Telecom operators keep radio and transmission equipment running from a 48 V supply with a battery behind it. They need an embedded DC power system: a unit that bolts into an existing 19-inch cabinet, takes three-phase mains, feeds the equipment and keeps the battery charged. When the mains fails, the battery must take over without a gap. As it runs down, less important loads are dropped first, and the battery is cut off before it is damaged. A fault in the control electronics must not drop the loads.

Trained staff work from the front. Load and battery cables leave upwards, and the mains cable may arrive from either side. The cabinet is indoors and dry, with cool air in front and warm air behind. The system runs continuously. We expect to sell 2,000 a year.

| Need | Target or limit |
|---|---|
| Cabinet | IEC 60297, 9U: height 400.05 mm, opening 450 mm, fixing width 482.6 mm, holes 465.1 mm apart |
| Depth | at most 400 mm behind the fixing plane, 50 mm in front |
| Mass lifted in by two people, exchangeable units removed | at most 32 kg |
| Mains | 230/400 V ±10%, 40 A a phase |
| Output at 53.5 V | 14 kW; 12 kW with one conversion unit failed |
| Battery | four strings on 50 mm² cables; 53.5 V float, 43.2 V at the end of discharge |
| Load circuits, up to 50 A each | at least 6 essential and 6 that can be dropped; essential loads take a third of the power |
| Failed conversion unit | exchanged live from the front, without tools |
| Exhaust air | at most 25 K above intake |
| Touch protection | IP20 on all mains parts |
| Factory cost, complete | 2,800 euros |

**Design reasoning**

**What the currents ask for**

At 53.5 V, 14 kW is 262 A, and 12 kW is 224 A. Three 100 A rectifiers would cover the first figure, but with one failed they leave 200 A. I take six of 50 A: 300 A together, 250 A with one out.

The battery sets the copper. The full 16 kW at 43.2 V draws 370 A, so the battery path is sized for that. My limit is 3.5 A/mm² along a bar and 5 at a local neck such as a bolt hole.

**Three tiers, because the rows do not fit side by side**

Twelve load breakers of 18 mm and four battery breakers of 27 mm need 324 mm of rail. The mains row needs 348 mm: inlet terminals, a four-pole breaker, surge protection, six rectifier breakers and two neutral blocks. Together that is 672 mm, against 434.6 mm between the walls. Each row gets its own 3U tier, with the rectifiers between them.

DC goes on top, where its cables leave. Mains goes at the bottom, away from the open cable exit. With a full rail there is room for 15 load breakers, seven essential and eight that can be dropped.

One tall case would save four side walls and the tie plates. Separate tiers can be fitted out on the bench before they are stacked, and I accept the extra sheet for that. Two ears and four tie plates join the stack.

The case is 440 mm wide and the ears add 2 mm a side. Pan-head M4 screws, 3.1 mm high, would bring it to 450.2 mm, so these screws are countersunk. The walls have fields and dimples sunk by 1.5 mm, which hide the 1.3 mm rivet heads.

**Rectifiers that come out by hand**

Six bays of 48 mm pitch flank a double-width controller bay. Lips in the floor and roof guide each 41 mm module with 1.2 mm of side play. Ribs on the partitions lead it to those lips. A tapered pin then aligns it before its blade enters the socket.

A moulded polycarbonate leaf under each module hooks into the floor. Lifting its tip with a finger frees it. A thumb screw would also need no tool, but it takes several turns at each exchange.

Each rectifier blows its air out through a window in the backplane and the slotted rear cover. The 156 slots of 33 × 4.5 mm give 225 cm². At 96% efficiency the loss is about 670 W. A 20 K rise needs 670 / (1.2 × 1005 × 20) = 0.028 m³/s, or 5.6 l/s from each of five fans if one stops. That is half their free delivery of 11.3 l/s.

**The 48 V path**

Each rectifier feeds two collector bars through its own board. Copper risers of 25 × 5 mm carry 300 A at 2.4 A/mm², and 4.1 at their bolt holes. The positive riser ends at a 40 × 5 mm return bar under the top opening. This bar has 15 load screws and four M8 battery bolts, and is bonded to the case.

The negative riser ends at a 30 × 5 mm main bar above the deck. From there one branch goes straight to the essential loads. Another passes a contactor to the loads that can be dropped, and a third passes a contactor and shunt to the battery.

Normally open contactors would need a live coil all the time, and a blown control fuse would drop the battery and the lesser loads. I use normally closed ones, rated 400 A, which the controller opens by powering the coil. The price is that nothing disconnects a flat battery automatically while the controller is out. A coil driver that fails switched on would still open its contactor.

Three copper combs feed the breakers from below. Each hangs on one M8 bolt driven from the front. Unbolted, and with the breakers' clamps loosened, it drops out so that a breaker can be changed. Wiring 19 breakers singly would mean 19 heavy leads under the row.

A tool dropped through the top opening could short the battery at the negative bars, the shunt or the contactors' terminals. A polycarbonate guard covers them from above, and its skirt closes their front to 4 mm above the positive riser. Two screws hold it to the deck, so it stays in place when the top cover is off. Its rear is open for wires and warm air.

**Keeping mains out of reach**

The inlet terminals sit behind a panel that opens only with a screwdriver. Only the noses of the breaker row show, through a window with 1 mm of clearance all round. A moulded cup covers the mains pins on each bay's board, because an empty bay is open to a hand. A plain window in the backplane would also leave a 13 mm gap beside the board, through which a 12 mm finger could reach its rear. A 3 mm web splits that gap into two of (13 − 3) / 2 = 5 mm. The board stands 6 mm behind the web, so the way round its edge is √(5² + 6²) = 7.8 mm wide. The air keeps 10 × 86 mm and passes at 5.6 l/s / 8.6 cm² = 6.5 m/s, a velocity pressure of 25 Pa against the 450 Pa that the fan can reach.

The mains cable can enter by a knockout in either wall and is tied to the floor. A close-fitting rubber bush for the opened knockout is to come in the box, but isn't in the model yet.

**Making 2,000 a year to the price**

The cost aim decides the sheet metal. Walls, covers, bay plates and cross members are pre-galvanised steel of 1.2 or 2 mm, punched on a turret and folded, with no paint and no large dies. One side wall serves both sides of the top and bottom tiers, and one bay plate serves as floor and roof. Only the ears and front panels are painted. They and the floor are laser cut.

Tie plates, at 8,000 a year, and partitions, at 16,000, justify stamping dies. Latches and pin covers are moulded in flame-retardant polycarbonate, with even walls and draft. The bar guard is cut from 1.5 mm sheet of the same plastic and bent along heated lines. Busbars are tinned copper with bend radii of one thickness. Feeds and combs also get epoxy, because they run close to earthed sheet.

Rectifiers and controller are bought to suit the bays and latches. Breakers, contactors, terminals, rails and insulators are bought in standard outlines.

**Building it up**

1. Mains tier: set the floor, beam and bracket against the first wall, close with the second wall, weld and rivet, then clip on the mains row.
2. Shelf: fold the partitions' tabs over floor and roof, add the backplane and walls, then the boards and collectors.
3. DC tier: join deck and breaker row, bolt in the copper, then rivet on the walls.
4. Stack the tiers, screw on ears and tie plates, then bolt up risers and combs and lay the wires.
5. Test earth continuity and insulation, screw on the bar guard, close the covers and slide in the modules.

**Check against the brief**

- Cabinet: met. Height is 397.9 of 400.05 mm, body 444 of 450 mm, ears 482.6 mm with slots 465.1 mm apart.
- Depth: met. It reaches 364 of 400 mm behind the fixing plane, to the rear screw heads, and 41.5 of 50 mm in front, to the module handles.
- Mass without modules: estimated at 28 kg, to be weighed. Two detachable handles, still to be modelled, will come in the box. Each screws into spare M4 holes near the front of a side wall, and comes off as the unit slides in. By then the unit must rest on support angles in the cabinet, because a handle cannot be unscrewed while it carries the load. The buyer must be asked whether the cabinets have such angles.
- Mains: current met, 16 kW / 0.96 / (3 × 207 V) = 27 A a phase. The rectifiers' ±10% input range is to be confirmed.
- Output: met by rating, 16 kW and 13.4 kW with one rectifier out. Current sharing is to be tested.
- Battery: currents met by rating, but a lasting cut-off is missed. Four 125 A breakers carry 92.5 A each at 370 A. That their clamps take 50 mm² is to be confirmed. While its contactor is closed, the battery lies on the bus and takes over without a gap; the order of dropping loads is to be tested. Among the bars and feeds, the tightest neck is in the battery feed, at 4.8 A/mm². The heating of the comb's bolted joint, and of the bars under their guard, is to be tested. After cut-off, the controller and a contactor coil still draw 11 W from the battery, so a long outage can run it flat. The battery contactor must be a latching one, with all controls fed from the bus; its opening as the bus dies and its reclosing when mains returns are to be tested.
- Load circuits: number met. Of the seven and eight ways on 63 A breakers, six and seven can be used, as one in each group stays free. Whether each holds 50 A between loaded neighbours is to be tested.
- Control faults: missed if a coil driver sticks on. A dead or missing controller drops nothing, but a stuck driver can open the load contactor and drop the lesser loads, or open the battery contactor, so that all loads drop when the mains fails. Two voltage relays in series must switch each contactor instead of the controller: one stuck relay then drops nothing, and a flat battery is cut off even without a controller. Their circuit with the latching contactor, and a place for all four, still have to be worked out, as the DC rail is full.
- Work from the front: not shown for the battery returns. Their M8 bolt heads face the rear, so spanner room over the return bar must be worked out, or the joint turned round.
- Live exchange: the latch needs no tool. The plug-in force and the live swap are to be tested.
- Exhaust air: to be tested; the estimate is 20 K with one fan stopped. The fans' life in continuous running is to be confirmed.
- Touch protection: to be tested. In an empty bay, the way past the board is at most 7.8 mm wide, too narrow for a 12 mm finger. The opened knockout is closed only once the installer has fitted the bush.
- Cost: not costed; the whole unit must be priced against 2,800 euros before release. Unpainted sheet, shared pieces, turret work and standard bought parts serve it. Brushing the edges of the long panels adds labour that still has to be priced.

Two service limits remain. Changing a breaker means making its whole group dead, and for an essential load the whole 48 V bus. One way per load group must stay free to replace a failed breaker. A module pulled against its latch moves 1.3 mm, which leaves 7.7 of 9 mm of its blade in the socket.

**Open points**

The model that follows still lacks two changes, and its release waits for both: the latching contactor, with all controls fed from the bus, and the voltage relays. The bush and handles must be added too, and access to the battery return bolts settled.

design.py (build123d, millimetres) builds the pieces and their assembly, and ends with product, the parts list, where each made piece names the folder of its shop programs. Its other words: bodies: what moves as one, the first standing still; joins: how the copies of a body hold; joints: a tree, each at 0 in the pose drawn; after: joints that move first; holds_by: the pair that keeps a setting, or hand, or load; lifts_off: kept on by its weight, or free to be pulled out; cables: drawn only; order: each copy with the way it comes from, and how far; show: about six seconds of the product at work; set: formed after fitting; comes_out: pulls right out; part_of: the larger machine; limbs: a latch, tab or flap that bends as part of its piece; yearly: how many are made in a year; spec: the ratings, loads, sizes and flows of such a product; tools: tool points with their payload. Part 1 of 2:

FILE: design.py
"""Embedded -48 V, 300 A telecom power system: mains tier, rectifier shelf and DC distribution tier."""
from typing import NamedTuple

from build123d import *

# x runs from the rear to the front; "v" is a height above the middle of a tier.

# Case
T, THICK = 1.2, 2  # sheet gauges; the inside bend radius is one thickness
BREAK = 0.2
U, DEPTH, HALF, TIER = 44.45, 360, 220, 130
TIERS = AC_Z, SHELF_Z, DC_Z = [TIER / 2 + 3 * U * i for i in range(3)]
TOP = DC_Z + TIER / 2
LIP, FRONT_LIP, SHELF_LIP, RELIEF = 14, 15, 26, 0.6  # the shelf's front flanges close the gaps beside its bays
COLLAR = {T: 1.2, THICK: 1.7}  # height of a tapped collar in each gauge
FIELD_X, FIELD_V, FIELD_R, SUNK, BULGE = (25, 315), 45, 4, 1.5, 7  # the dimples stand clear of the field
INSIDE = HALF - T - SUNK  # inner face of a wall's sunk field
KNOCK_X, KNOCK_L, KNOCK_H, KNOCK_R, SLIT, WEB, WEB_X = 198, 75, 71, 6, 1.5, 2, 25
EDGE_V, TIE_X, EAR_X, SPARE_X = 55, (23, 46), (333, 348), (303, 318)
RIVET_HOLE, RIVET_X = 3.3, 60
DC_BEAM_X, AC_BEAM_X, WEB_AHEAD = 260, 300, 13  # rivet lines, and a cross member's face ahead of its line
BEAM_RIVETS = [(0, -25), (-2, 0), (0, 25)]  # the middle rivet stands off line, so a member fits one way only
BRACKET_RIVETS = [(0, -10), (2, 0), (0, 10)]
CARRIER_RIVETS = [(2, -52), (-1, -25), (-1, 25), (2, 52)]
DECK_RIVETS = [(85, -25), (110, -27), (135, -25)]
SCREW_Y, REAR_V, FRONT_Y, FRONT_V = 213, (-56, 0, 56), 210, (-42, 42)
SLOT_W, SLOT_L, SLOT_PITCH, SLOT_COUNT, ROW_PITCH, REAR_LIP = 4.5, 33, 8, 52, 40, 22
LID_X, LID_SCREW_X, LID_REAR = (8, 204), (14, 110, 195), (14, 42)  # the rearmost screws keep clear of the tie holes
LID_SCREWS = [(x, s * y) for x, y in [(x, SCREW_Y) for x in LID_SCREW_X] + [LID_REAR] for s in (-1, 1)]
FLUSH = {3: (5.4, 3.7), 4: (7.5, 4.6)}  # flush screws for thin sheet: head, clearance hole
KNURL = 0.08  # the knurl and groove of a self-clinching shank are drawn as an oversize
TIE_L, TIE_H, TIE_R, TIE_MID, TIE_V = 40, 42, 4, sum(TIE_X) / 2, 1.5 * U - EDGE_V
EAR_L, EAR_H, EAR_R = 34, 396, 3
RACK_W, RACK_PITCH, RACK_SLOT, RACK_V = 482.6, 465.1, (9, 7), (-161.9, -60.3, 60.3, 161.9)  # IEC 60297, 9U
EAR_V = [z - SHELF_Z + s * EDGE_V for z in TIERS for s in (-1, 1)]
PANEL_DEEP, SLEEVE, KNOB, WINDOW, PANEL_STUD = 10, 8, 12, (290, 47), (-170, 42)  # sleeves, breaker window and earth stud
PEG_V, PEG_NECK, HOOK = 56, 3.5, (16, 4)  # the DC cover hangs in a slot at the end of each wall's front flange
FLOOR_X, NOTCH, ANCHOR_D, ANCHOR_PITCH, ANCHOR_Y, EDGING_L = (18, 356), (8, 16), 5.5, 24, 150, 150
LABEL, LABEL_AT, OVAL, OVAL_AT, FILM = 78, (274, 1), (69, 48), (197, 13), 0.2

# Rectifier shelf
MODULE_W, MODULE_H, MODULE_REAR, MOUTH, BEZEL_H = 41, 107.4, 86, 358.5, 127
BAY_PITCH, PLAY = 48, 1.2  # a module has this play both across and upward
BAY_V = (MODULE_H + PLAY) / 2
BAYS = [s * BAY_PITCH * (1.5 + i) for s in (-1, 1) for i in range(3)]
SLOTS = BAYS + [0]  # the controller's bay lies in the middle
PARTITIONS = [BAY_PITCH * i for i in range(-4, 5) if i]
GUIDES = [(x, y) for x in (135, 210, 285) for y in PARTITIONS]
TAB_X, TAB_L, TAB_FOLD, TAB_PLAY, FOOT_X = (95, 247, 335), 12, 5, 0.2, (110, 220, 330)
RIB_X, RIB, RIB_H, RIBS = 328, (48, 4), 1.5, [(-40, 1), (-24, -1), (24, -1), (40, 1)]  # v, and the side that a rib stands on
ROOF_FILM_X, ROOF_FILM_W, ROOF_FILM_T, ROOF_FILM_SLOT = (165, 325), 408, 0.5, (14, 10)
GUIDE_L, GUIDE_W, GUIDE_H = 44, BAY_PITCH - MODULE_W - PLAY, 4
LATCH_END, LATCH_SCREW, LATCH_ROOT, BARB_X, LATCH_TIP = -58, -52, -46, -7, 24  # from the mouth of the bay
LATCH_W, LATCH_T, LATCH_Z, LATCH_LIFT, BARB_L, BARB_H = 18, 3, -47.5, 8.5, 12, 6
BARBS, CATCH, CATCH_GAP = (-5, 0, 5), (10, 16), 1.3  # the barbs swing forward into this gap as the leaf bends
GATE_ROOM = (1, 6)  # a pocket in the end of the latch's seat takes the vestige of its gate
CARRIER_X, AIR_WINDOW, AIR_WEB = RIVET_X + WEB_AHEAD, (86, 40), 3
STANDOFF, STANDOFF_D, BOARD_T, BOARD_H, BOARD_V = 8, 4.2, 2, 108, 49.5
BOARD_X = CARRIER_X - STANDOFF
BAY_BOARD_Y, CONTROL_BOARD_Y = (-20, 7), (-20, 26)
BAY_MOUNTS = [(s * BOARD_V, sum(BAY_BOARD_Y) / 2) for s in (-1, 1)]  # v, y
CONTROL_MOUNTS = [(s * BOARD_V, y) for s in (-1, 1) for y in (-8, 21)]
MOUNTS = [(v, bay + y) for bay in BAYS for v, y in BAY_MOUNTS] + CONTROL_MOUNTS
SOCKET_Y, SOCKET_L, SOCKET, BLADE = -12, 19, (10, 83), (11, 2, 75)
PIN_Y, PIN_V, PIN_D, PIN_L = 12, -48, 4, 30
CONTROL_PINS = (-18, 8)  # one or the other stops a rectifier, wherever it lies in the controller's bay
PLUS_V, PLUS_POST, MINUS_V, MINUS_POST, HOLD_Y = 38, 12, 9, 22, 38  # each collector stands on two insulators, HOLD_Y from its middle
MAINS_AT, MAINS_PITCH, CAN_V, CAN_Y, RETURN_PINS_V = (-24.5, 0), 9.52, -3.5, (-4, 3), 29  # connectors of a bay board
PLUG_Y, PLUG_PITCH, COIL_V, SUPPLY_V, SHUNT_V, ALARM_V, LINK_V = 22, 2.5, -36, -22, -10, 3, (14.5, 23.5)  # of the interface board
SHROUD_V, SHROUD_T, SHROUD_CUP = (-55, -10), 1.5, (29, 13.6)

BAR_T, BAR_W, BAR_END, COLLECTOR_W, COLLECTOR_L, BOLT_HOLE, NUT_HOLE, RISER_Y = 5, 25, 12, 20, 356, 9, 10.5, 15
COLLECTOR_HOLE, RISER_HOLE = 6, 10.5  # wide, to take up the scatter between boards and between tiers
PLUS_X, MINUS_X = (BOARD_X - BOARD_T - post for post in (PLUS_POST, MINUS_POST))
DECK_X, DECK_V, POST_H = (68, 152), -39, 50
DECK_Z = DC_Z + DECK_V + THICK
BUS_Z, BUS_X, LOAD_X, CONTACTOR_Y, CONTACTOR_FEET = DECK_Z + POST_H, 90, 130, 105, 30
MAIN_L, MAIN_W, MAIN_Y, BATTERY_Y, CROSS_Z, SHUNT_TAP = 235, 30, 52, 170, 325, 10.5
POSTS = [(BUS_X, -RISER_Y), (BUS_X, MAIN_Y), (LOAD_X, BATTERY_Y)]
FEET = [((BUS_X + LOAD_X) / 2, s * CONTACTOR_Y + k * CONTACTOR_FEET) for s in (-1, 1) for k in (-1, 1)]
BUS_HOLES = [-CONTACTOR_Y, -RISER_Y, MAIN_Y, CONTACTOR_Y]
GUARD_X, GUARD_Y, GUARD_T, GUARD_H, GUARD_SKIRT = (28, 176), 191.5, 1.5, 83, 46  # the skirt ends above the plus riser
GUARD_FOOT, GUARD_INSET = 13, 24  # the feet pass between the walls' top flanges and end at the deck's front edge
GUARD_FEET = [((BUS_X + LOAD_X) / 2, s * (GUARD_Y + 7)) for s in (-1, 1)]
BEAM_V, STUB, SHORT_STUB, STUB_Y, STUB_V = 44, 30, 20, (-91, 156), 34
RETURN_X, RETURN_Y, RETURN_H, RETURN_LEG, RETURN_TOP = DC_BEAM_X + WEB_AHEAD - THICK - STUB, (-150, 182), 40, 23, 397
LUG_Z, JOINT_Z = RETURN_TOP - 8, DC_Z + STUB_V + 1
SMALL_PITCH, LARGE_PITCH = 18, 22
SMALL_WAYS, LARGE_WAYS = [156 - SMALL_PITCH * i for i in range(9)], [-20 - LARGE_PITCH * i for i in range(6)]
BATTERY_RETURNS = [y + LARGE_PITCH / 2 for y in LARGE_WAYS[:4]]  # bolts in a second row, whose lugs rise between the large screws' tails
BOND_Y, BOND_V, TOOTHED = -198, 32, 1.2  # each beam's earth bolt, and the toothed washer under the mains one
TAG_Y, TAG_W, TAG_FIX, TAG_LUG, TAG_TAB = (-210, -180, -101), 24, (-112, -130), (-160, 53), 28
RAIL_W, RAIL_H, RAIL_L, RAIL_Y = 35, 7.5, 424, (-190, 0, 190)  # IEC 60715 TH35-7.5
DC_RAIL_X, AC_RAIL_X = (x + WEB_AHEAD + RAIL_H for x in (DC_BEAM_X, AC_BEAM_X))
POLE, WIDE_POLE, STOP_W, BREAKER_V, CLAMP_X, PIVOT_X, THROW, ALARM_X, ALARM_Y = 18, 27, 8, 41, 20, 56, 30, 36, 3
BATTERY_WAYS = [190.5 - WIDE_POLE * i for i in range(4)]
MAIN_WAYS, MINOR_WAYS = [79 - POLE * i for i in range(7)], [-55 - POLE * i for i in range(8)]
LOAD_WAYS = MAIN_WAYS + MINOR_WAYS
WIRED_WAYS = MAIN_WAYS[:3] + MAIN_WAYS[4:] + MINOR_WAYS[1:7]
FUSE_WAYS = [BATTERY_WAYS[-1] - (WIDE_POLE + STOP_W) / 2, MAIN_WAYS[-1] - (POLE + STOP_W) / 2]  # control supply from battery and from bus
DC_STOPS = [BATTERY_WAYS[0] + (WIDE_POLE + STOP_W) / 2, MINOR_WAYS[-1] - (POLE + STOP_W) / 2]
FEED_T, FEED_W, FEED_Z, FEED_DROP_X, SPINE_Z, TOOTH_L, FUSE_TOOTH = 3, 36, 262, 170, (269, 290), 14, 4

# Mains tier: inlet terminals, mains breaker, surge protector, then twice three bay breakers and a neutral block
AC_WAYS = [POLE * (i - 7.5) for i in range(16)]
MAINS_Y, SURGE_Y, BAY_WAYS, NEUTRAL_WAYS = -6 * POLE, -2 * POLE, AC_WAYS[8:11] + AC_WAYS[12:15], AC_WAYS[11::4]
INLET_W, INLET_V, NEUTRAL_X = 12, 21.5, [CLAMP_X + 11 * i for i in (-1, 0, 1)]
INLET_WAYS = [-8 * POLE - INLET_W * (4.5 - i) for i in range(5)]  # PE, L1, L2, L3, N; the site's cores come up from 41 mm of free room
AC_STOPS = [8 * POLE + STOP_W / 2]  # at the other end, the earth terminal's foot clamps the rail
BLOCK_L, BLOCK_W, BLOCK_T, BLOCK_FIX, WIRE_D, WIRE_Z = 124, 12, 12, 55, 5.5, 4.5  # earth bar
CORE = 2.5  # a 4 mm2 core under its screw
BLOCK_WAYS = [12 * (i - 3.5) for i in range(8)]
CARRIER_REAR = CARRIER_X - THICK  # the earth bar's bracket stands in the same plane

UP, DOWN = (Align.CENTER, Align.CENTER, Align.MIN), (Align.CENTER, Align.CENTER, Align.MAX)
CUT = Mode.SUBTRACT
REAR, FRONT, NEAR, FAR, ABOVE, BELOW = (-1, 0, 0), (1, 0, 0), (0, -1, 0), (0, 1, 0), (0, 0, 1), (0, 0, -1)


def at(point, z_dir=ABOVE, x_dir=None):
    return Plane(point, x_dir=x_dir or (FAR if z_dir[0] else FRONT), z_dir=z_dir).location


class Blank(NamedTuple):
    """A folded sheet: its middle line along x and along y, and the span over which each is drawn out."""
    t: float
    x_line: list
    y_span: tuple
    y_line: list = None
    x_span: tuple = None


def rim(span, t, heights, foot=0):
    """Middle line of a flat with a flange at each end (0: none; negative: turned down, perhaps with feet turned outward)."""
    line = []
    for end, inward, h in zip(span, (1, -1), heights):
        u, z = end + inward * t / 2, h if h > 0 else t + h
        tip = [(end - inward * foot, z + t / 2), (u, z + t / 2)] if foot else [(u, z)]
        line += (tip + [(u, t / 2)] if h else [(end, t / 2)])[::inward]
    return line


def pan(x, y, t, ends=(0, 0), sides=(0, 0), foot=0, inset=None):
    """A tray of outside spans x and y with relieved corners."""
    back = 2 * t + RELIEF
    clear = lambda span, heights, by: (span[0] + by * bool(heights[0]), span[1] - by * bool(heights[1]))
    x_span = (x[0] + inset, x[1] - inset) if inset else clear(x, ends, back)
    return Blank(t, rim(x, t, ends), clear(y, sides, back), rim(y, t, sides, foot) if any(sides) else None, x_span)


def both(half):
    return -half, half


def break_edges(sheet, t):
    """Breaks the edges of a sheet's cut faces, but for those that run through its thickness."""
    through = lambda edge: abs(edge.length - t) < 0.01
    cut = sheet.faces().filter_by(lambda face: any(map(through, face.edges())))
    chamfer(cut.edges().filter_by(through, reverse=True), BREAK)


def break_openings(sheet, z=0):
    """Breaks the rims of the openings in the outer face at z, where the cut leaves its burr."""
    face = sheet.faces().filter_by(Plane.XY).filter_by_position(Axis.Z, z - 0.1, z + 0.1).sort_by(SortBy.AREA)[-1]
    chamfer(face.inner_wires().edges(), BREAK)


def folded(blank, brushed=False):
    with BuildPart() as sheet:
        for line, span, plane, way in ((blank.x_line, blank.y_span, Plane.XZ, -1), (blank.y_line, blank.x_span, Plane.YZ, 1)):
            if line:
                with BuildPart() as strip:
                    with BuildSketch(plane.offset(way * span[0])):
                        for side in (Side.LEFT, Side.RIGHT):
                            with BuildLine():
                                if len(line) > 2:
                                    FilletPolyline(line, radius=1.5 * blank.t)
                                else:
                                    Line(line)
                                offset(amount=blank.t / 2, side=side)
                            make_face()
                    extrude(amount=span[1] - span[0], dir=plane.z_dir * way)
                    if brushed:
                        break_edges(strip, blank.t)
    return sheet.part


def pierce(places, d, t):
    """Holes through one thickness, from each place along its z."""
    with Locations(*places):
        Cylinder(d / 2, t, align=UP, mode=CUT)


def collars(places, d, t=T):
    """Tapped collars, drawn through the sheet along each place's z."""
    with Locations(*places):
        Cylinder((d + t) / 2, t + COLLAR[t], align=UP)
    pierce(places, d, t + COLLAR[t])


def countersink(places, d, t):
    with Locations(*places):
        CounterSinkHole(FLUSH[d][1] / 2, FLUSH[d][0] / 2, t, counter_sink_angle=90)


def shifted(x, pattern):
    return [(x + dx, v) for dx, v in pattern]


def member(half_height, edges=(0, 0)):
    """A cross member between the sunk fields, drawn with v along x and its flanges, which point to the rear, up."""
    return pan(both(half_height), both(INSIDE), THICK, edges, (24, 24))


def flange_rivets(pattern):
    return [(v, WEB_AHEAD - dx) for dx, v in pattern]


def rivet_holes(points):
    """Through both flanges of a cross member, at x and height."""
    pierce([at((x, s * INSIDE, h), (0, -s, 0)) for s in (-1, 1) for x, h in points], RIVET_HOLE, THICK)


SIDE_WALL, SHELF_WALL = (pan((0, DEPTH), both(TIER / 2), T, (LIP, front), (LIP, LIP)) for front in (FRONT_LIP, SHELF_LIP))
HOOK_V = both(PEG_V - PEG_NECK / 2 + HOOK[0] / 2)
WALL_TAPS = [(x, s * EDGE_V) for x in TIE_X + SPARE_X + EAR_X for s in (-1, 1)]
WALL_RIVETS = (shifted(RIVET_X, BRACKET_RIVETS) + DECK_RIVETS + [(x, -v) for x, v in DECK_RIVETS]
               + shifted(DC_BEAM_X, BEAM_RIVETS) + shifted(AC_BEAM_X, BEAM_RIVETS))
SHELF_RIVETS = shifted(RIVET_X, CARRIER_RIVETS)
FIELD_AT, FIELD = (sum(FIELD_X) / 2, 0), (FIELD_X[1] - FIELD_X[0] - 2 * SUNK, 2 * (FIELD_V - SUNK))
BULGES = [p for p in SHELF_RIVETS if abs(p[1]) > FIELD_V]
REAR_COVER = pan(both(HALF - 1), both(TIER / 2), T, sides=(REAR_LIP, REAR_LIP), inset=LIP - 0.5)
REAR_HOLES = [(s * SCREW_Y, v) for s in (-1, 1) for v in REAR_V]
LID = pan(LID_X, both(HALF - 0.5), T)
EAR = pan((DEPTH - EAR_L, DEPTH), both(EAR_H / 2), THICK, (0, RACK_W / 2 - HALF))
EAR_HOLES = [(x, v) for x in EAR_X for v in EAR_V]
TIE_HOLES = [(x - TIE_MID, s * TIE_V) for x in TIE_X for s in (-1, 1)]
PANEL = pan(both(HALF - 1), both(TIER / 2), T, (PANEL_DEEP, PANEL_DEEP), (PANEL_DEEP, PANEL_DEEP))
FIXINGS = [(s * FRONT_Y, v) for v in FRONT_V for s in (-1, 1)]
DC_PEGS, DC_FIXINGS = [(y, PEG_V) for y in both(FRONT_Y)], FIXINGS[:2]
STUD_HOLE = (-PANEL_STUD[0], PANEL_STUD[1])
FLOOR = pan(FLOOR_X, both(HALF - 3), T, (10, 10))
NOTCHES = [(x, s * (HALF - 3)) for x in LID_SCREW_X[1:] for s in (-1, 1)]
ANCHORS = [(KNOCK_X + x, y) for y in both(ANCHOR_Y) for x in both(ANCHOR_PITCH / 2)]
RISE = TIER / 2 - T - BAY_V
BAY_PLATE = pan((76, MOUTH), both(207), T, (-11, -11), (-RISE, -RISE), foot=10.5)
CATCHES = [(MOUTH + BARB_X + CATCH_GAP - CATCH[0] / 2, y) for y in SLOTS]
TAB_SLOTS, TAB_SLOT = [(x, y) for x in TAB_X for y in PARTITIONS], (TAB_L + TAB_PLAY, T + TAB_PLAY)
PARTITION, ROOF_FILM = pan((CARRIER_X, MOUTH - 0.5), both(BAY_V), T), pan(ROOF_FILM_X, both(ROOF_FILM_W / 2), ROOF_FILM_T)
CARRIER, BEAM, BRACKET = member(62, (20, 20)), member(BEAM_V, (20, 0)), member(18)
PINS = [(PIN_V, y + PIN_Y) for y in BAYS] + [(PIN_V, y) for y in CONTROL_PINS]
HOLDS = [(v, y) for v in (MINUS_V, PLUS_V) for y in both(HOLD_Y)]
EARTH_FIX = [(0, y) for y in both(BLOCK_FIX)]
DECK = pan(DECK_X, both(INSIDE), THICK, (-14, -14), (22, 22))
DECK_HOLES = [(x, v - DECK_V) for x, v in DECK_RIVETS]
GUARD = pan(GUARD_X, both(GUARD_Y), GUARD_T, (0, -GUARD_SKIRT), (-GUARD_H, -GUARD_H), foot=GUARD_FOOT, inset=GUARD_INSET)


# Sheet-steel pieces, each with its outer face on z = 0

def wall(blank, rivets, bulges=()):
    """Alike above and below its middle, so that one piece serves both sides."""
    with BuildPart() as sheet:
        add(folded(blank, brushed=True))
        for z, mode in ((T, Mode.ADD), (0, CUT)):  # the sunk field
            with BuildSketch(Plane.XY.offset(z)):
                with Locations(FIELD_AT):
                    RectangleRounded(FIELD[0] + 2 * SUNK, FIELD[1] + 2 * SUNK, FIELD_R + SUNK)
            extrude(amount=SUNK, taper=45, mode=mode)
            for x, v in bulges:
                with Locations((x, v, z)):
                    Cone(BULGE / 2 + SUNK, BULGE / 2, SUNK, align=UP, mode=mode)
        pierce(rivets, RIVET_HOLE, T + SUNK)
        collars(WALL_TAPS, 4)
        collars([at((0, v, HALF - SCREW_Y), FRONT) for v in REAR_V], 3)
    return sheet.part


def make_side_wall():
    with BuildPart() as sheet:
        add(wall(SIDE_WALL, WALL_RIVETS))
        collars([at((DEPTH, v, HALF - FRONT_Y), REAR) for v in FRONT_V], 4)
        with Locations(*[at((DEPTH, v, HALF - FRONT_Y), REAR) for v in HOOK_V]):
            Box(*HOOK, T, align=UP, mode=CUT)
        collars([at((x, s * TIER / 2, HALF - SCREW_Y), (0, -s, 0)) for x in LID_SCREW_X for s in (-1, 1)], 3)
        with BuildSketch():  # cable knockout, held by four webs
            with Locations((KNOCK_X, 0)):
                RectangleRounded(KNOCK_L, KNOCK_H, KNOCK_R)
                RectangleRounded(KNOCK_L - 2 * SLIT, KNOCK_H - 2 * SLIT, KNOCK_R - SLIT, mode=CUT)
                with GridLocations(2 * WEB_X, 0, 2, 1):
                    Rectangle(WEB, KNOCK_H, mode=CUT)
        extrude(amount=T + SUNK, mode=CUT)
        break_openings(sheet, SUNK)
    return sheet.part


def make_shelf_wall():
    with BuildPart() as sheet:
        add(wall(SHELF_WALL, SHELF_RIVETS, BULGES))
        countersink([at((x, s * TIER / 2, HALF - SCREW_Y), (0, s, 0)) for x in FOOT_X for s in (-1, 1)], 3, T)
    return sheet.part

def make_rear_cover():
    with BuildPart() as vent:  # a slot with its outer rim broken
        for more, depth, taper in ((0, T, 0), (2 * BREAK, BREAK, 45)):
            with BuildSketch():
                SlotOverall(SLOT_L + more, SLOT_W + more, rotation=90)
            extrude(amount=depth, taper=taper)
    with BuildPart() as cover:
        add(folded(REAR_COVER, brushed=True))
        pierce(REAR_HOLES, 3.4, T)
        collars([at((s * LID_REAR[1], TIER / 2, LID_REAR[0] + T), NEAR) for s in (-1, 1)], 3)
        with GridLocations(SLOT_PITCH, ROW_PITCH, SLOT_COUNT, 3):
            add(vent.part, mode=CUT)
    return cover.part


def make_top_cover():
    with BuildPart() as cover:
        add(folded(LID, brushed=True))
        countersink([(x, y, T) for x, y in LID_SCREWS], 3, T)
    return cover.part


def make_tie_plate():
    with BuildPart() as plate:
        with BuildSketch():
            RectangleRounded(TIE_L, TIE_H, TIE_R)
        extrude(amount=THICK)
        countersink([(x, y, THICK) for x, y in TIE_HOLES], 4, THICK)
    return plate.part


def make_ear():
    with BuildPart() as ear:
        add(folded(EAR))
        fillet(ear.edges().filter_by(Axis.Z).group_by(Axis.X)[0] + ear.edges().filter_by(Axis.X).group_by(Axis.Z)[-1], EAR_R)
        with BuildSketch(Plane.YZ.offset(DEPTH)), Locations(*[(v, RACK_PITCH / 2 - HALF) for v in RACK_V]):
            SlotOverall(*RACK_SLOT, rotation=90)
        extrude(amount=-THICK, mode=CUT)
        break_edges(ear, THICK)
        countersink([(x, v, THICK) for x, v in EAR_HOLES], 4, THICK)
    return ear.part


def make_dc_cover():
    with BuildPart() as cover:
        add(folded(PANEL, brushed=True))
        pierce(DC_PEGS + DC_FIXINGS, SLEEVE, T)
    return cover.part


def make_mains_panel():
    with BuildPart() as panel:
        add(folded(PANEL, brushed=True))
        Box(*WINDOW, T, align=UP, mode=CUT)
        break_openings(panel)
        pierce(FIXINGS, SLEEVE, T)
        pierce([STUD_HOLE], 4, T)
    return panel.part

def make_floor():
    with BuildPart() as floor:
        add(folded(FLOOR))
        with Locations(*NOTCHES):  # clear of the walls' collars
            Box(*NOTCH, T, align=UP, mode=CUT)
        pierce(ANCHORS, ANCHOR_D, T)  # a tie through each pair grips the site's mains cable
    return floor.part


def make_bay_plate():
    """Floor and roof of the bays; pairs of lips guide the modules, and each latch drops into a slot."""
    with BuildPart() as plate:
        add(folded(BAY_PLATE))
        with Locations(*GUIDES):
            Box(GUIDE_L, GUIDE_W + 2 * GUIDE_H, T, align=UP, mode=CUT)
            Box(GUIDE_L, GUIDE_W, T + GUIDE_H, align=UP)
        with Locations(*[(x, y, T) for x, y in GUIDES]):
            Box(GUIDE_L, GUIDE_W - 2 * T, GUIDE_H, align=UP, mode=CUT)
        with Locations(*CATCHES):
            Box(*CATCH, T, align=UP, mode=CUT)
        with Locations(*TAB_SLOTS):
            Box(*TAB_SLOT, T, align=UP, mode=CUT)
        collars([(x, y, T - RISE) for x in FOOT_X for y in both(SCREW_Y)], 3)
    return plate.part


def make_partition(fitted=True):
    """Ties floor to roof and hangs in the carrier; the sloping ends of its ribs lead a module to the guide lips."""
    with BuildPart() as sheet:
        add(folded(PARTITION))
        with Locations((CARRIER_X, 0)):
            Box(2 * THICK, TAB_L, T, align=UP)
        with Locations(*[(x, 0) for x in TAB_X]):
            Box(TAB_L, 2 * (BAY_V + T + (0 if fitted else TAB_FOLD)), T, align=UP)
            if fitted:  # each tab is folded down hard on the far face of a bay plate
                with GridLocations(0, 2 * BAY_V + 3 * T, 1, 2):
                    Box(TAB_L, T, TAB_FOLD, align=UP)
        for v, side in RIBS:
            for z, mode in ((T / 2, Mode.ADD), (-T / 2, CUT)):
                with BuildSketch(Plane((RIB_X, v, T / 2 + side * z), FRONT, (0, 0, side))):
                    RectangleRounded(RIB[0] + 2 * RIB_H, RIB[1] + 2 * RIB_H, 1 + RIB_H)
                extrude(amount=RIB_H, taper=45, mode=mode)
    return sheet.part


def make_roof_film():
    """Self-adhesive; insulates the shelf's roof under the feeds, and keeps what is dropped out of the bays."""
    with BuildPart() as film:
        add(folded(ROOF_FILM))
        with Locations(*[(TAB_X[1], y) for y in PARTITIONS]):
            Box(*ROOF_FILM_SLOT, ROOF_FILM_T, align=UP, mode=CUT)
    return film.part


def make_bar_guard():
    """Of polycarbonate sheet; keeps a dropped tool off the negative bars, and is open to the rear for wires and warm air."""
    with BuildPart() as guard:
        add(folded(GUARD))
        pierce([(x, y, GUARD_T - GUARD_H) for x, y in GUARD_FEET], 4.5, GUARD_T)
    return guard.part


def make_carrier():
    with BuildPart() as carrier:
        add(folded(CARRIER))
        rivet_holes(flange_rivets(CARRIER_RIVETS))
        with Locations(*[(0, y) for y in SLOTS]):
            Box(*AIR_WINDOW, THICK, align=UP, mode=CUT)
        with Locations(*[(0, y + (BAY_BOARD_Y[1] + AIR_WINDOW[1] / 2) / 2) for y in BAYS]):  # keeps fingers from the gap beside a board
            Box(AIR_WINDOW[0], AIR_WEB, THICK, align=UP)
        pierce(MOUNTS, STANDOFF_D, THICK)
        pierce(PINS, PIN_D, THICK)
        with Locations(*[(0, y) for y in PARTITIONS]):
            Box(TAB_SLOT[0], THICK, THICK, align=UP, mode=CUT)
        countersink([at((v, y, 0), BELOW) for v, y in HOLDS], 4, THICK)
    return carrier.part


def make_beam():
    with BuildPart() as beam:
        add(folded(BEAM))
        rivet_holes(flange_rivets(BEAM_RIVETS))
        collars([(0, y) for y in RAIL_Y], 4, THICK)
        countersink([at((STUB_V, y, 0), BELOW) for y in STUB_Y], 4, THICK)
        pierce([(BOND_V, BOND_Y)], NUT_HOLE, THICK)
    return beam.part


def make_bracket():
    with BuildPart() as bracket:
        add(folded(BRACKET))
        rivet_holes(flange_rivets(BRACKET_RIVETS))
        collars([at((v, y, THICK), BELOW) for v, y in EARTH_FIX], 4, THICK)
    return bracket.part


def make_deck():
    with BuildPart() as deck:
        add(folded(DECK))
        rivet_holes(DECK_HOLES)
        collars([at((x, y, THICK), BELOW) for x, y in FEET + GUARD_FEET], 4, THICK)
        pierce(POSTS, BOLT_HOLE, THICK)
    return deck.part


# Copper and brass pieces

class Feed(NamedTuple):
    """A bar from a bolt on the deck to the comb under a group of breakers; teeth are place and width."""
    x: float
    y: float
    z: float
    teeth: list

    @property
    def blank(self):
        run, top, end = FEED_T / 2, self.z - FEED_Z + FEED_T / 2, COMB_X - FEED_T
        line = [(self.x - BAR_END, top), (FEED_DROP_X, top), (FEED_DROP_X, run), (end, run), (end, SPINE_Z[1] - FEED_Z)]
        return Blank(FEED_T, line, (self.y - FEED_W / 2, self.y + FEED_W / 2))

    @property
    def spine(self):
        (first, first_w), (last, last_w) = self.teeth[0], self.teeth[-1]
        return pan((last - last_w / 2, first + first_w / 2), SPINE_Z, FEED_T)


def teeth(ways, pole, fuses=()):
    return [(y, pole - 11) for y in ways] + [(y, FUSE_TOOTH) for y in fuses]


COMB_X, COMB_Z, TOOTH_TOP = DC_RAIL_X + CLAMP_X, sum(SPINE_Z) / 2, DC_Z - BREAKER_V + TOOTH_L - 1
BATTERY_FEED = Feed(LOAD_X, BATTERY_Y, BUS_Z + BAR_T, teeth(BATTERY_WAYS, WIDE_POLE, FUSE_WAYS[:1]))
MAIN_FEED = Feed(BUS_X, MAIN_Y, BUS_Z + BAR_T, teeth(MAIN_WAYS, POLE, FUSE_WAYS[1:]))
MINOR_FEED = Feed(LOAD_X, -CONTACTOR_Y, BUS_Z, teeth(MINOR_WAYS, POLE))
FEEDS = BATTERY_FEED, MAIN_FEED, MINOR_FEED
MID = BAR_T / 2
PLUS_JOINT, MINUS_JOINT = SHELF_Z + PLUS_V, SHELF_Z + MINUS_V
PLUS_LINE = [(PLUS_X - 3 * MID, PLUS_JOINT - BAR_END), (PLUS_X - 3 * MID, CROSS_Z), (RETURN_X - 3 * MID, CROSS_Z), (RETURN_X - 3 * MID, JOINT_Z + BAR_END)]
MINUS_LINE = [(MINUS_X - 3 * MID, MINUS_JOINT - BAR_END), (MINUS_X - 3 * MID, BUS_Z + 3 * MID), (BUS_X + BAR_END, BUS_Z + 3 * MID)]
RETURN_LINE = rim(RETURN_Y, BAR_T, (RETURN_LEG, RETURN_LEG))
TAG_LINE = [(y, z) for ends, z in ((TAG_Y[:2], STUB - FEED_T / 2), (TAG_Y[1:], FEED_T / 2)) for y in ends]
TAG = Blank(FEED_T, TAG_LINE, (BOND_V - TAG_W / 2, BOND_V + TAG_W / 2))


def make_feed(feed):
    """Insulated with epoxy, but for the faces of its two joints."""
    with BuildPart() as bar:
        add(folded(feed.blank))
        pierce([(feed.x, feed.y, feed.z - FEED_Z)], BOLT_HOLE, FEED_T)
        pierce([at((COMB_X - FEED_T / 2, feed.y, COMB_Z - FEED_Z), REAR)], NUT_HOLE, FEED_T)
    return bar.part


def make_comb(feed):
    """Insulated with epoxy, but for teeth and joint. Unbolted from the front, it drops out of the clamps, so that a breaker can be changed."""
    with BuildPart() as comb:
        add(folded(feed.spine))
        for y, width in feed.teeth:
            with Locations((y, SPINE_Z[1])):
                Box(width, TOOTH_TOP - SPINE_Z[1], FEED_T, align=(Align.CENTER, Align.MIN, Align.MIN))
        pierce([(feed.y, COMB_Z)], BOLT_HOLE, FEED_T)
    return comb.part


def make_plus_riser():
    with BuildPart() as bar:
        add(folded(Blank(BAR_T, PLUS_LINE, both(BAR_W / 2))))
        pierce([at((x - BAR_T, 0, z), REAR) for x, z in ((PLUS_X, PLUS_JOINT), (RETURN_X, JOINT_Z))], RISER_HOLE, BAR_T)
    return bar.part


def make_minus_riser():
    with BuildPart() as bar:
        add(folded(Blank(BAR_T, MINUS_LINE, both(BAR_W / 2))))
        pierce([at((MINUS_X - BAR_T, 0, MINUS_JOINT), REAR), at((BUS_X, 0, BUS_Z + BAR_T))], RISER_HOLE, BAR_T)
    return bar.part


def make_collector():
    with BuildPart() as bar:
        Box(COLLECTOR_L, COLLECTOR_W, BAR_T, align=UP)
        pierce([(y, 0) for y in BAYS], COLLECTOR_HOLE, BAR_T)
        pierce([(y, 0) for y in both(HOLD_Y)], 4.5, BAR_T)
        pierce([(RISER_Y, 0)], NUT_HOLE, BAR_T)
    return bar.part


def make_main_bar():
    with BuildPart() as bar:
        Box(MAIN_L, MAIN_W, BAR_T, align=UP)
        pierce([(y, 0) for y in BUS_HOLES], BOLT_HOLE, BAR_T)
    return bar.part


def make_return_bar():
    """Drawn with its length along x, its top edge on y = 0 and its legs up."""
    with BuildPart() as bar:
        add(folded(Blank(BAR_T, RETURN_LINE, (0, RETURN_H))))
        pierce([(y, RETURN_TOP - LUG_Z) for y in SMALL_WAYS], 5, BAR_T)  # M5
        pierce([(y, RETURN_TOP - LUG_Z) for y in LARGE_WAYS], 6, BAR_T)  # M6
        pierce([(y, RETURN_TOP - DC_Z - STUB_V) for y in STUB_Y], 4.5, BAR_T)
        pierce([(y, RETURN_TOP - DC_Z - STUB_V) for y in TAG_FIX], 6, BAR_T)  # M6
        pierce([(y, RETURN_TOP - JOINT_Z) for y in BATTERY_RETURNS + [RISER_Y]], NUT_HOLE, BAR_T)
    return bar.part


def make_earth_tag():
    """Bonds the return bar to the case with 72 mm2, and takes the site's earth cable on its tab."""
    with BuildPart() as tag:
        add(folded(TAG))
        with Locations(TAG_LUG):
            Box(TAG_TAB, TAG_W, FEED_T, align=UP)
        pierce([(y, STUB_V) for y in TAG_FIX], 6.6, FEED_T)
        pierce([TAG_LUG, (BOND_Y, BOND_V, STUB - FEED_T)], NUT_HOLE, FEED_T)
    return tag.part


def make_terminal_bar():
    with BuildPart() as bar:
        Box(BLOCK_L, BLOCK_W, BLOCK_T, align=UP)
        pierce([(s * BLOCK_FIX, 0) for s in (-1, 1)], 4.5, BLOCK_T)
        pierce([at((x, -BLOCK_W / 2, WIRE_Z), FAR) for x in BLOCK_WAYS], WIRE_D, BLOCK_W)
        pierce([(x, 0, WIRE_Z) for x in BLOCK_WAYS], 4, BLOCK_T)  # M4
    return bar.part


# Moulded pieces and boards

def make_latch():
    """A leaf under each module: three barbs with a ramp behind, and a ridge for the finger. Its back lies on z = 0."""
    with BuildPart() as latch:
        with BuildSketch():
            with Locations(((LATCH_END + LATCH_TIP) / 2, 0)):
                RectangleRounded(LATCH_TIP - LATCH_END, LATCH_W, 2)
            with Locations((LATCH_SCREW, 0)):
                Circle(1.7, mode=CUT)
        extrude(amount=LATCH_T)
        for y in BARBS:
            for z, back, length, width in ((LATCH_T, 0, BARB_L, 1.9), (LATCH_T + BARB_H, 0.1, 2, 1.6)):
                with BuildSketch(Plane.XY.offset(z)), Locations((BARB_X - back, y)):
                    Rectangle(length, width, align=(Align.MAX, Align.CENTER))
            loft()
        with BuildSketch(Plane.XY.offset(LATCH_T)), Locations((LATCH_TIP - 2, 0)):
            Rectangle(1.8, LATCH_W - 4)
        extrude(amount=1.5, taper=10)
    return latch.part


def make_shroud():
    """A cup over the mains pins on a bay board's face, clamped between carrier and board; it sits on a standoff and forks round the socket."""
    high, root = CARRIER_REAR - BOARD_X, SHROUD_T / 2
    with BuildPart() as cup:
        with BuildSketch(), Locations(MAINS_AT):
            RectangleRounded(*SHROUD_CUP, root + SHROUD_T)
        extrude(amount=high, taper=1)
        square = cup.part
        fillet(cup.edges().group_by(Axis.Z)[0], SHROUD_T)  # this round ends on the parting line
    with BuildPart() as shroud:
        with BuildSketch(), Locations(BAY_MOUNTS[0]):
            Circle(STANDOFF_D / 2 + 0.2 + SHROUD_T)
        extrude(amount=high, taper=1)
        add(square)
        Box(2 * BOARD_H, BOARD_H, SHROUD_T, align=UP)
        fillet(shroud.faces().filter_by(Plane.XY).sort_by(Axis.Z)[1].inner_wires().edges(), root)
        with BuildSketch():  # the flange's outline, which ends in the cup's near wall
            with Locations((sum(SHROUD_V) / 2, sum(BAY_BOARD_Y) / 2)):
                RectangleRounded(SHROUD_V[1] - SHROUD_V[0], BAY_BOARD_Y[1] - BAY_BOARD_Y[0], 1)
            with Locations((0, SOCKET_Y)):
                RectangleRounded(SOCKET[1] + 2 * root, SOCKET[0] + 0.3, root, mode=CUT)
            with Locations((MAINS_AT[0] + 2, MAINS_AT[1])):
                Rectangle(SHROUD_CUP[0], SHROUD_CUP[1] + 2, mode=CUT)
        extrude(amount=high, mode=Mode.INTERSECT)
        add(cup.part)
        with BuildSketch(Plane.XY.offset(high)), Locations(MAINS_AT):
            RectangleRounded(*[size - 2 * SHROUD_T for size in SHROUD_CUP], 1)
        extrude(amount=SHROUD_T - high, taper=1, mode=CUT)
        fillet(shroud.faces(Select.LAST).filter_by(Plane.XY).sort_by(Axis.Z)[0].edges(), root)
        with Locations(BAY_MOUNTS[0]):
            Cone(STANDOFF_D / 2 + 0.1, STANDOFF_D / 2 + 0.2, high, align=UP, mode=CUT)
    return shroud.part


def make_board(span, mounts):
    with BuildPart() as board:
        with Locations((0, sum(span) / 2)):
            Box(BOARD_H, span[1] - span[0], BOARD_T, align=UP)
        pierce(mounts, 3.2, BOARD_T)
    return board.part


# Bought pieces

def make_pan_screw(d, length):
    """ISO 7045."""
    head, high = {3: (5.6, 2.4), 4: (8, 3.1), 5: (9.5, 3.7), 6: (12, 4.6)}[d]
    with BuildPart() as screw:
        Cylinder(head / 2, high, align=UP)
        fillet(screw.edges().sort_by(Axis.Z)[-1], high / 2)
        Cylinder(d / 2, length, align=DOWN)
        recess(d, high)
    return screw.part

def recess(d, z):
    with Locations((0, 0, z)), PolarLocations(0, 2, angular_range=180):
        Box(0.9 * d, d / 5, 0.4 * d, align=DOWN, mode=CUT)


WASHERS = {3: (7, 0.5, 2), 4: (9, 0.8, 2), 5: (10, 1, 2.5), 6: (12, 1.6, 3), 8: (18, 2, 2)}  # across, thick, and height with the spring washer


def make_sems_screw(d, length):
    """Pan head with a captive spring washer and a plain washer."""
    across, thick, stack = WASHERS[d]
    with BuildPart() as screw:
        with Locations((0, 0, stack)):
            add(make_pan_screw(d, length))
        Cylinder(0.9 * d, stack, align=UP)
        Cylinder(across / 2, thick, align=UP)
    return screw.part


def make_flush_screw(d, length):
    with BuildPart() as screw:
        Cone(d / 2, FLUSH[d][0] / 2, (FLUSH[d][0] - d) / 2, align=DOWN)
        Cylinder(d / 2, length, align=DOWN)
        recess(d, 0)
    return screw.part


def make_turned(*profile):
    with BuildPart() as piece:
        with BuildSketch(Plane.XZ):
            Polygon(*profile, align=None)
        revolve(axis=Axis.Z)
    return piece.part


def make_tube(d, bore, length):
    return make_turned((bore / 2, 0), (d / 2, 0), (d / 2, length), (bore / 2, length))


def make_rivet():
    """A blind rivet of 3.2 as set, with its mandrel broken off inside the head."""
    grip = T + THICK
    with BuildPart() as rivet:
        with BuildSketch(Plane.XZ):
            with BuildLine():
                Polyline((0.9, 1.3), (0.9, 0.3), (0, 0.3), (0, -grip - 4), (1.6, -grip - 4), (2.3, -grip - 1), (2.3, -grip),
                         (1.6, -grip), (1.6, 0), (3.35, 0), (3.35, 0.4))
                RadiusArc((3.35, 0.4), (0.9, 1.3), -6)
            make_face()
        revolve(axis=Axis.Z)
    return rivet.part


def make_bolt():
    """M8 x 20 with a captive conical spring washer, drawn pressed flat."""
    across, thick, _ = WASHERS[8]
    with BuildPart() as piece:
        with BuildSketch(Plane.XY.offset(thick)):
            RegularPolygon(6.5, 6, major_radius=False)
        extrude(amount=5.3)
        Cylinder(across / 2, thick, align=UP)
        Cylinder(4, 20 - thick, align=DOWN)
    return piece.part


def make_bolt_cap():
    """Pushed over a bolt's head and washer."""
    with BuildPart() as cap:
        Cylinder(10, 8.5, align=UP)
        fillet(cap.edges().sort_by(Axis.Z)[-1], 2)
        add(make_bolt(), mode=CUT)
    return cap.part


def make_nut():
    """ISO 4032 M4."""
    with BuildPart() as nut:
        with BuildSketch():
            RegularPolygon(3.5, 6, major_radius=False)
            Circle(2, mode=CUT)
        extrude(amount=3.2)
    return nut.part


def make_clinch_nut():
    shank = (NUT_HOLE + KNURL) / 2
    return make_turned((4, -2), (shank, -2), (shank, 0), (6.35, 0), (6.35, 5.5), (4, 5.5))


def make_guide_pin():
    """Clinched into the carrier from behind."""
    r, shank = PIN_D / 2, (PIN_D + KNURL) / 2
    return make_turned((0, -0.5), (3, -0.5), (3, 0), (shank, 0), (shank, THICK), (r, THICK), (r, PIN_L - 4), (0.5, PIN_L), (0, PIN_L))


CLINCH = [(5, -PANEL_DEEP), (5, -T), ((SLEEVE + KNURL) / 2, -T), ((SLEEVE + KNURL) / 2, 0)]


def make_captive_sleeve():
    """Clinched into a panel's face; it stands on the wall's flange, and its screw floats 0.5 each way."""
    return make_turned((2.5, -PANEL_DEEP), *CLINCH, (2.5, 0))


def make_captive_screw():
    with BuildPart() as screw:
        Cylinder(5.5, KNOB, align=UP)
        fillet(screw.edges().sort_by(Axis.Z)[-1], 2)
        Cylinder(2, PANEL_DEEP + 3.5, align=DOWN)
        recess(5, KNOB)
    return screw.part


def make_peg():
    """Clinched into the cover; its shoulder stands on the wall's flange, and its head hooks behind it."""
    back = -PANEL_DEEP - T - 0.4
    return make_turned((0, back - 1), (3.25, back - 1), (3.25, back), (PEG_NECK / 2, back), (PEG_NECK / 2, -PANEL_DEEP), *CLINCH, (0, 0))


def make_edging():
    """Grips a beam's top edge where wires cross it."""
    with BuildPart() as strip:
        with Locations((0, 0, 1)):
            Box(THICK + 2, EDGING_L, 7, align=DOWN)
        Box(THICK, EDGING_L, 7, align=DOWN, mode=CUT)
    return strip.part


def make_insulator(d, length, thread, deep):
    with BuildPart() as post:
        with BuildSketch():
            RegularPolygon(d / 2, 6)
        extrude(amount=length)
        pierce([(0, 0, 0), (0, 0, length - deep)], thread, deep)
    return post.part

def make_contactor():
    span = LOAD_X - BUS_X
    with BuildPart() as contactor:
        Box(span + 24, 46, POST_H - 4, align=UP)
        fillet(contactor.edges().filter_by(Axis.Z), 8)
        Box(20, 2 * CONTACTOR_FEET + 12, 3, align=UP)
        with GridLocations(span, 0, 2, 1):
            Cylinder(9, POST_H, align=UP)
        with Locations(*[(-span / 2 - 14, y, 20) for y in both(8)]):  # coil tabs
            Box(8, 6.3, 0.8)
        pierce([(s * span / 2, 0, POST_H - 19) for s in (-1, 1)], 8, 19)
        pierce([(0, s * CONTACTOR_FEET) for s in (-1, 1)], 4.5, 3)
    return contactor.part


def make_shunt():
    span = BATTERY_Y - CONTACTOR_Y
    with BuildPart() as shunt:
        with GridLocations(0, span - 8, 1, 2):
            Box(BAR_W, 44, BAR_T, align=UP)
        with GridLocations(0, 2 * SHUNT_TAP, 1, 2):  # sense terminals, each with its fusible resistor
            Cylinder(3, BAR_T + 10, align=UP)
        with Locations((0, 0, 1)):
            Box(BAR_W, span, BAR_T - 2, align=UP)
        pierce([(0, s * span / 2) for s in (-1, 1)], BOLT_HOLE, BAR_T)
    return shunt.part


def make_rail():
    """Its face lies on x = 0."""
    with BuildPart() as rail:
        with BuildSketch(Plane.XZ):
            Polygon((0, 0), (0, RAIL_W / 2), (-1, RAIL_W / 2), (-1, 13.5), (-RAIL_H, 13.5), (-RAIL_H, 0), align=None)
            Rectangle(2 * (RAIL_H - 1), 25, mode=CUT)
            mirror(about=Plane.XZ)
        extrude(amount=RAIL_L / 2, both=True)
        pierce([at((-RAIL_H, y, 0), FRONT) for y in RAIL_Y], 4.5, 1)
    return rail.part


def rail_device(width, steps):
    """A body of steps (depth, half height) whose foot clips behind the rail's lips."""
    with BuildPart() as body:
        with BuildSketch(Plane.XZ):
            for depth, half in steps:
                with Locations(((depth - 5) / 2, 0)):
                    Rectangle(depth + 5, 2 * half)
            with Locations((-0.5, 0)):
                Rectangle(1, RAIL_W, mode=CUT)
            with Locations((-3, 0)):
                Rectangle(4, RAIL_W - 1.4, mode=CUT)
        extrude(amount=width / 2 - 0.05, both=True)
    return body.part


def pole_places(poles):
    return [POLE * (i - (poles - 1) / 2) for i in range(poles)]


def modular_case(pole, poles):
    """DIN 43880 outline, with a clamp above and below in each pole."""
    with BuildPart() as case:
        add(rail_device(pole * poles, [(44, BREAKER_V), (62, 22.5)]))
        for y in pole_places(poles):
            pierce([(CLAMP_X, y, BREAKER_V - TOOTH_L)], pole / 2 - 1, TOOTH_L)
            with Locations((CLAMP_X, y, -BREAKER_V)):
                Box(FEED_T, pole - 10, TOOTH_L, align=UP, mode=CUT)
            pierce([at((44, y, s * 32), REAR) for s in (-1, 1)], 7, 8)
    return case.part


def toggle_shape(width, angles, play=0):
    with BuildPart() as toggle:
        with BuildSketch(Plane.XZ):
            with Locations((PIVOT_X, 0)):
                Circle(5 + play)
                for angle in angles:
                    Rectangle(15, 4, rotation=angle, align=(Align.MIN, Align.CENTER))
        extrude(amount=width / 2 - 4 + play, both=True)
    return toggle.part


def make_breaker(pole, poles=1, alarm=False):
    with BuildPart() as breaker:
        add(modular_case(pole, poles))
        add(toggle_shape(pole * poles, (-THROW, 0, THROW), 0.1), mode=CUT)
        if pole == WIDE_POLE:  # terminal shield
            with Locations((4.5, 0, BREAKER_V)):
                Box(17, pole - 1, 12, align=UP)
        if alarm:  # clamps of the volt-free contact
            pierce([(ALARM_X, y, BREAKER_V - 4) for y in both(ALARM_Y)], 2.5, 4)
    return breaker.part


def make_neutral_block():
    with BuildPart() as block:
        add(modular_case(POLE, 1))
        pierce([(x, 0, BREAKER_V - TOOTH_L) for x in NEUTRAL_X], 8, TOOTH_L)
    return block.part


def make_inlet_terminal():
    with BuildPart() as terminal:
        add(rail_device(INLET_W, [(44, INLET_V)]))
        pierce([at((CLAMP_X, 0, s * INLET_V), (0, 0, -s)) for s in (-1, 1)], 8, TOOTH_L)
        pierce([at((44, 0, v), REAR) for v in both(12)], 7, 8)
    return terminal.part


def make_fuse_terminal():
    """Fed by a tooth of the comb; the fuse is changed in the carrier on its nose."""
    with BuildPart() as terminal:
        add(rail_device(STOP_W, [(44, BREAKER_V), (58, 20)]))
        pierce([(CLAMP_X, 0, BREAKER_V - TOOTH_L)], 4, TOOTH_L)
        with Locations((CLAMP_X, 0, -BREAKER_V)):
            Box(FEED_T, FUSE_TOOTH + 1, TOOTH_L, align=UP, mode=CUT)
        pierce([at((44, 0, v), REAR) for v in both(32)], 5, 8)
    return terminal.part


def make_mains_comb():
    """Its pins repeat L1, L2, L3, N."""
    with BuildPart() as comb:
        Box(20, len(AC_WAYS) * POLE, 8, align=DOWN)
        with Locations(*[(0, y) for y in AC_WAYS]):
            Box(FEED_T, POLE - 11, TOOTH_L - 1, align=UP)
    return comb.part


def make_toggle(width):
    return toggle_shape(width, [THROW])


def make_load_terminal():
    with BuildPart() as terminal:
        Box(18, 13, 13, align=UP)
        chamfer(terminal.edges().filter_by(Axis.Y).group_by(Axis.Z)[-1], 4)
        Cylinder(POLE / 4 - 0.5, TOOTH_L - 2, align=DOWN)
        pierce([(0, 0, 3)], 7, 10)
    return terminal.part


def make_socket():
    """Card-edge socket on a board's face, with a funnel at its mouth."""
    with BuildPart() as socket:
        with Locations((SOCKET_L / 2, 0, 0)):
            Box(SOCKET_L, *SOCKET)
        with BuildSketch(Plane.YZ.offset(SOCKET_L)):
            Rectangle(BLADE[1] + 4.2, BLADE[2] + 5)
        extrude(amount=-2, taper=45, mode=CUT)
        with Locations((SOCKET_L, 0, 0)):
            Box(2 * BLADE[0], BLADE[1] + 0.2, BLADE[2] + 1, mode=CUT)
    return socket.part


def make_power_terminal(height):
    with BuildPart() as terminal:
        Box(10, 10, height, align=UP)
        pierce([(0, 0, height - 10)], 5, 10)
    return terminal.part


def module_case(width, pins):
    """Origin in the mouth of the bay, on the back of the bezel."""
    length = MOUTH - MODULE_REAR
    with BuildPart() as case:
        with Locations((-length / 2, 0, 0)):
            Box(length, width, MODULE_H)
        chamfer(case.faces().sort_by(Axis.X)[0].edges(), 1.5)
        with Locations((5.75, 0, 0)):
            Box(11.5, width + GUIDE_W, BEZEL_H)
        with BuildSketch(Plane.XZ):  # handle
            with Locations((22, 8)):
                RectangleRounded(38, 88, 6)
                RectangleRounded(26, 76, 2, mode=CUT)
        extrude(amount=4, both=True)
        with Locations((-length - BLADE[0] / 2, SOCKET_Y, PLAY / 2)):
            Box(*BLADE)
        pierce([at((-length, y, PIN_V + PLAY / 2), FRONT) for y in pins], PIN_D + 0.6, PIN_L - 10)
        for start, top in ((LATCH_END - 0.2, LATCH_Z), (LATCH_ROOT, LATCH_Z + 9)):  # seat and room of the latch
            with Locations((start, 0, top)):
                Box(LATCH_TIP - start, LATCH_W + 0.4, top + MODULE_H / 2, align=(Align.MIN, Align.CENTER, Align.MAX), mode=CUT)
        with Locations((LATCH_END, 0, LATCH_Z)):
            Box(*GATE_ROOM, LATCH_Z + MODULE_H / 2, align=(Align.MAX, Align.CENTER, Align.MAX), mode=CUT)
        pierce([(LATCH_SCREW, 0, LATCH_Z)], 3, 6)
    return case.part


def make_rectifier():
    with BuildPart() as rectifier:
        add(module_case(MODULE_W, [PIN_Y]))
        with BuildSketch(Plane.YZ.offset(11.5)):
            with Locations((0, 8)), GridLocations(23.5, 14.5, 2, 6):
                Rectangle(15, 13)
        extrude(amount=MODULE_REAR - MOUTH + 8, mode=CUT)
        with Locations((MODULE_REAR - MOUTH + 20, 0, 6)):
            Box(36, MODULE_W - 2, 90, mode=CUT)
        with Locations((MODULE_REAR - MOUTH, 5, 6)):  # outlet beside the blade
            Box(6, 29, 90, mode=CUT)
    return rectifier.part


def make_controller():
    with BuildPart() as controller:
        add(module_case(MODULE_W + BAY_PITCH, CONTROL_PINS))
        with BuildSketch(Plane.YZ.offset(11.5)):
            with Locations((-25, 30), (25, -25)):  # display; ports for network, alarms and the battery's temperature probe
                Rectangle(34, 26)
            with Locations((25, 30)), GridLocations(14, 14, 2, 2):  # keys
                Circle(4)
        extrude(amount=-1.5, mode=CUT)
    return controller.part


def make_label(oval=False):
    with BuildPart() as label:
        with BuildSketch():
            if oval:
                Ellipse(OVAL[0] / 2, OVAL[1] / 2)
            else:
                RectangleRounded(LABEL, LABEL, 3)
        extrude(amount=FILM)
    return label.part


# Places

def outside(z, points, y):
    """On both sides of the case, facing out; points are x and height above z."""
    return [at((x, s * y, z + v), (0, s, 0)) for s in (-1, 1) for x, v in points]


def facing_rear(x, z, points):
    return [at((x, y, z + v), REAR, ABOVE) for v, y in points]


def walls(z):
    return [at((0, s * HALF, z), (0, -s, 0)) for s in (-1, 1)]


def on_rail(ways):
    return [Pos(DC_RAIL_X, y, DC_Z) for y in ways]


def on_mains_rail(ways):
    return [Pos(AC_RAIL_X, y, AC_Z) for y in ways]


def on_panel(z, points):
    return [at((PANEL_X, y, z + v), FRONT) for y, v in points]


PANEL_X = DEPTH + PANEL_DEEP
SEAMS = [z + 1.5 * U for z in TIERS[:2]]
RIVETS = ([(AC_Z, shifted(RIVET_X, BRACKET_RIVETS) + shifted(AC_BEAM_X, BEAM_RIVETS)), (SHELF_Z, SHELF_RIVETS),
           (DC_Z, DECK_RIVETS + shifted(DC_BEAM_X, BEAM_RIVETS))])
BOARD_REAR, MODULE_Z = BOARD_X - BOARD_T, SHELF_Z - PLAY / 2
AC_FACE, DC_FACE = AC_BEAM_X + WEB_AHEAD, DC_BEAM_X + WEB_AHEAD
BUS_BOLTS = ([(BUS_X, y, BUS_Z + BAR_T + more) for y, more in zip(BUS_HOLES, (0, BAR_T, FEED_T, 0))]
             + [(LOAD_X, y, BUS_Z + more) for y, more in ((-CONTACTOR_Y, FEED_T), (CONTACTOR_Y, BAR_T), (BATTERY_Y, BAR_T + FEED_T))])
RISER_JOINTS = [(RETURN_X, RISER_Y, JOINT_Z), (PLUS_X, RISER_Y, PLUS_JOINT), (MINUS_X, -RISER_Y, MINUS_JOINT)]
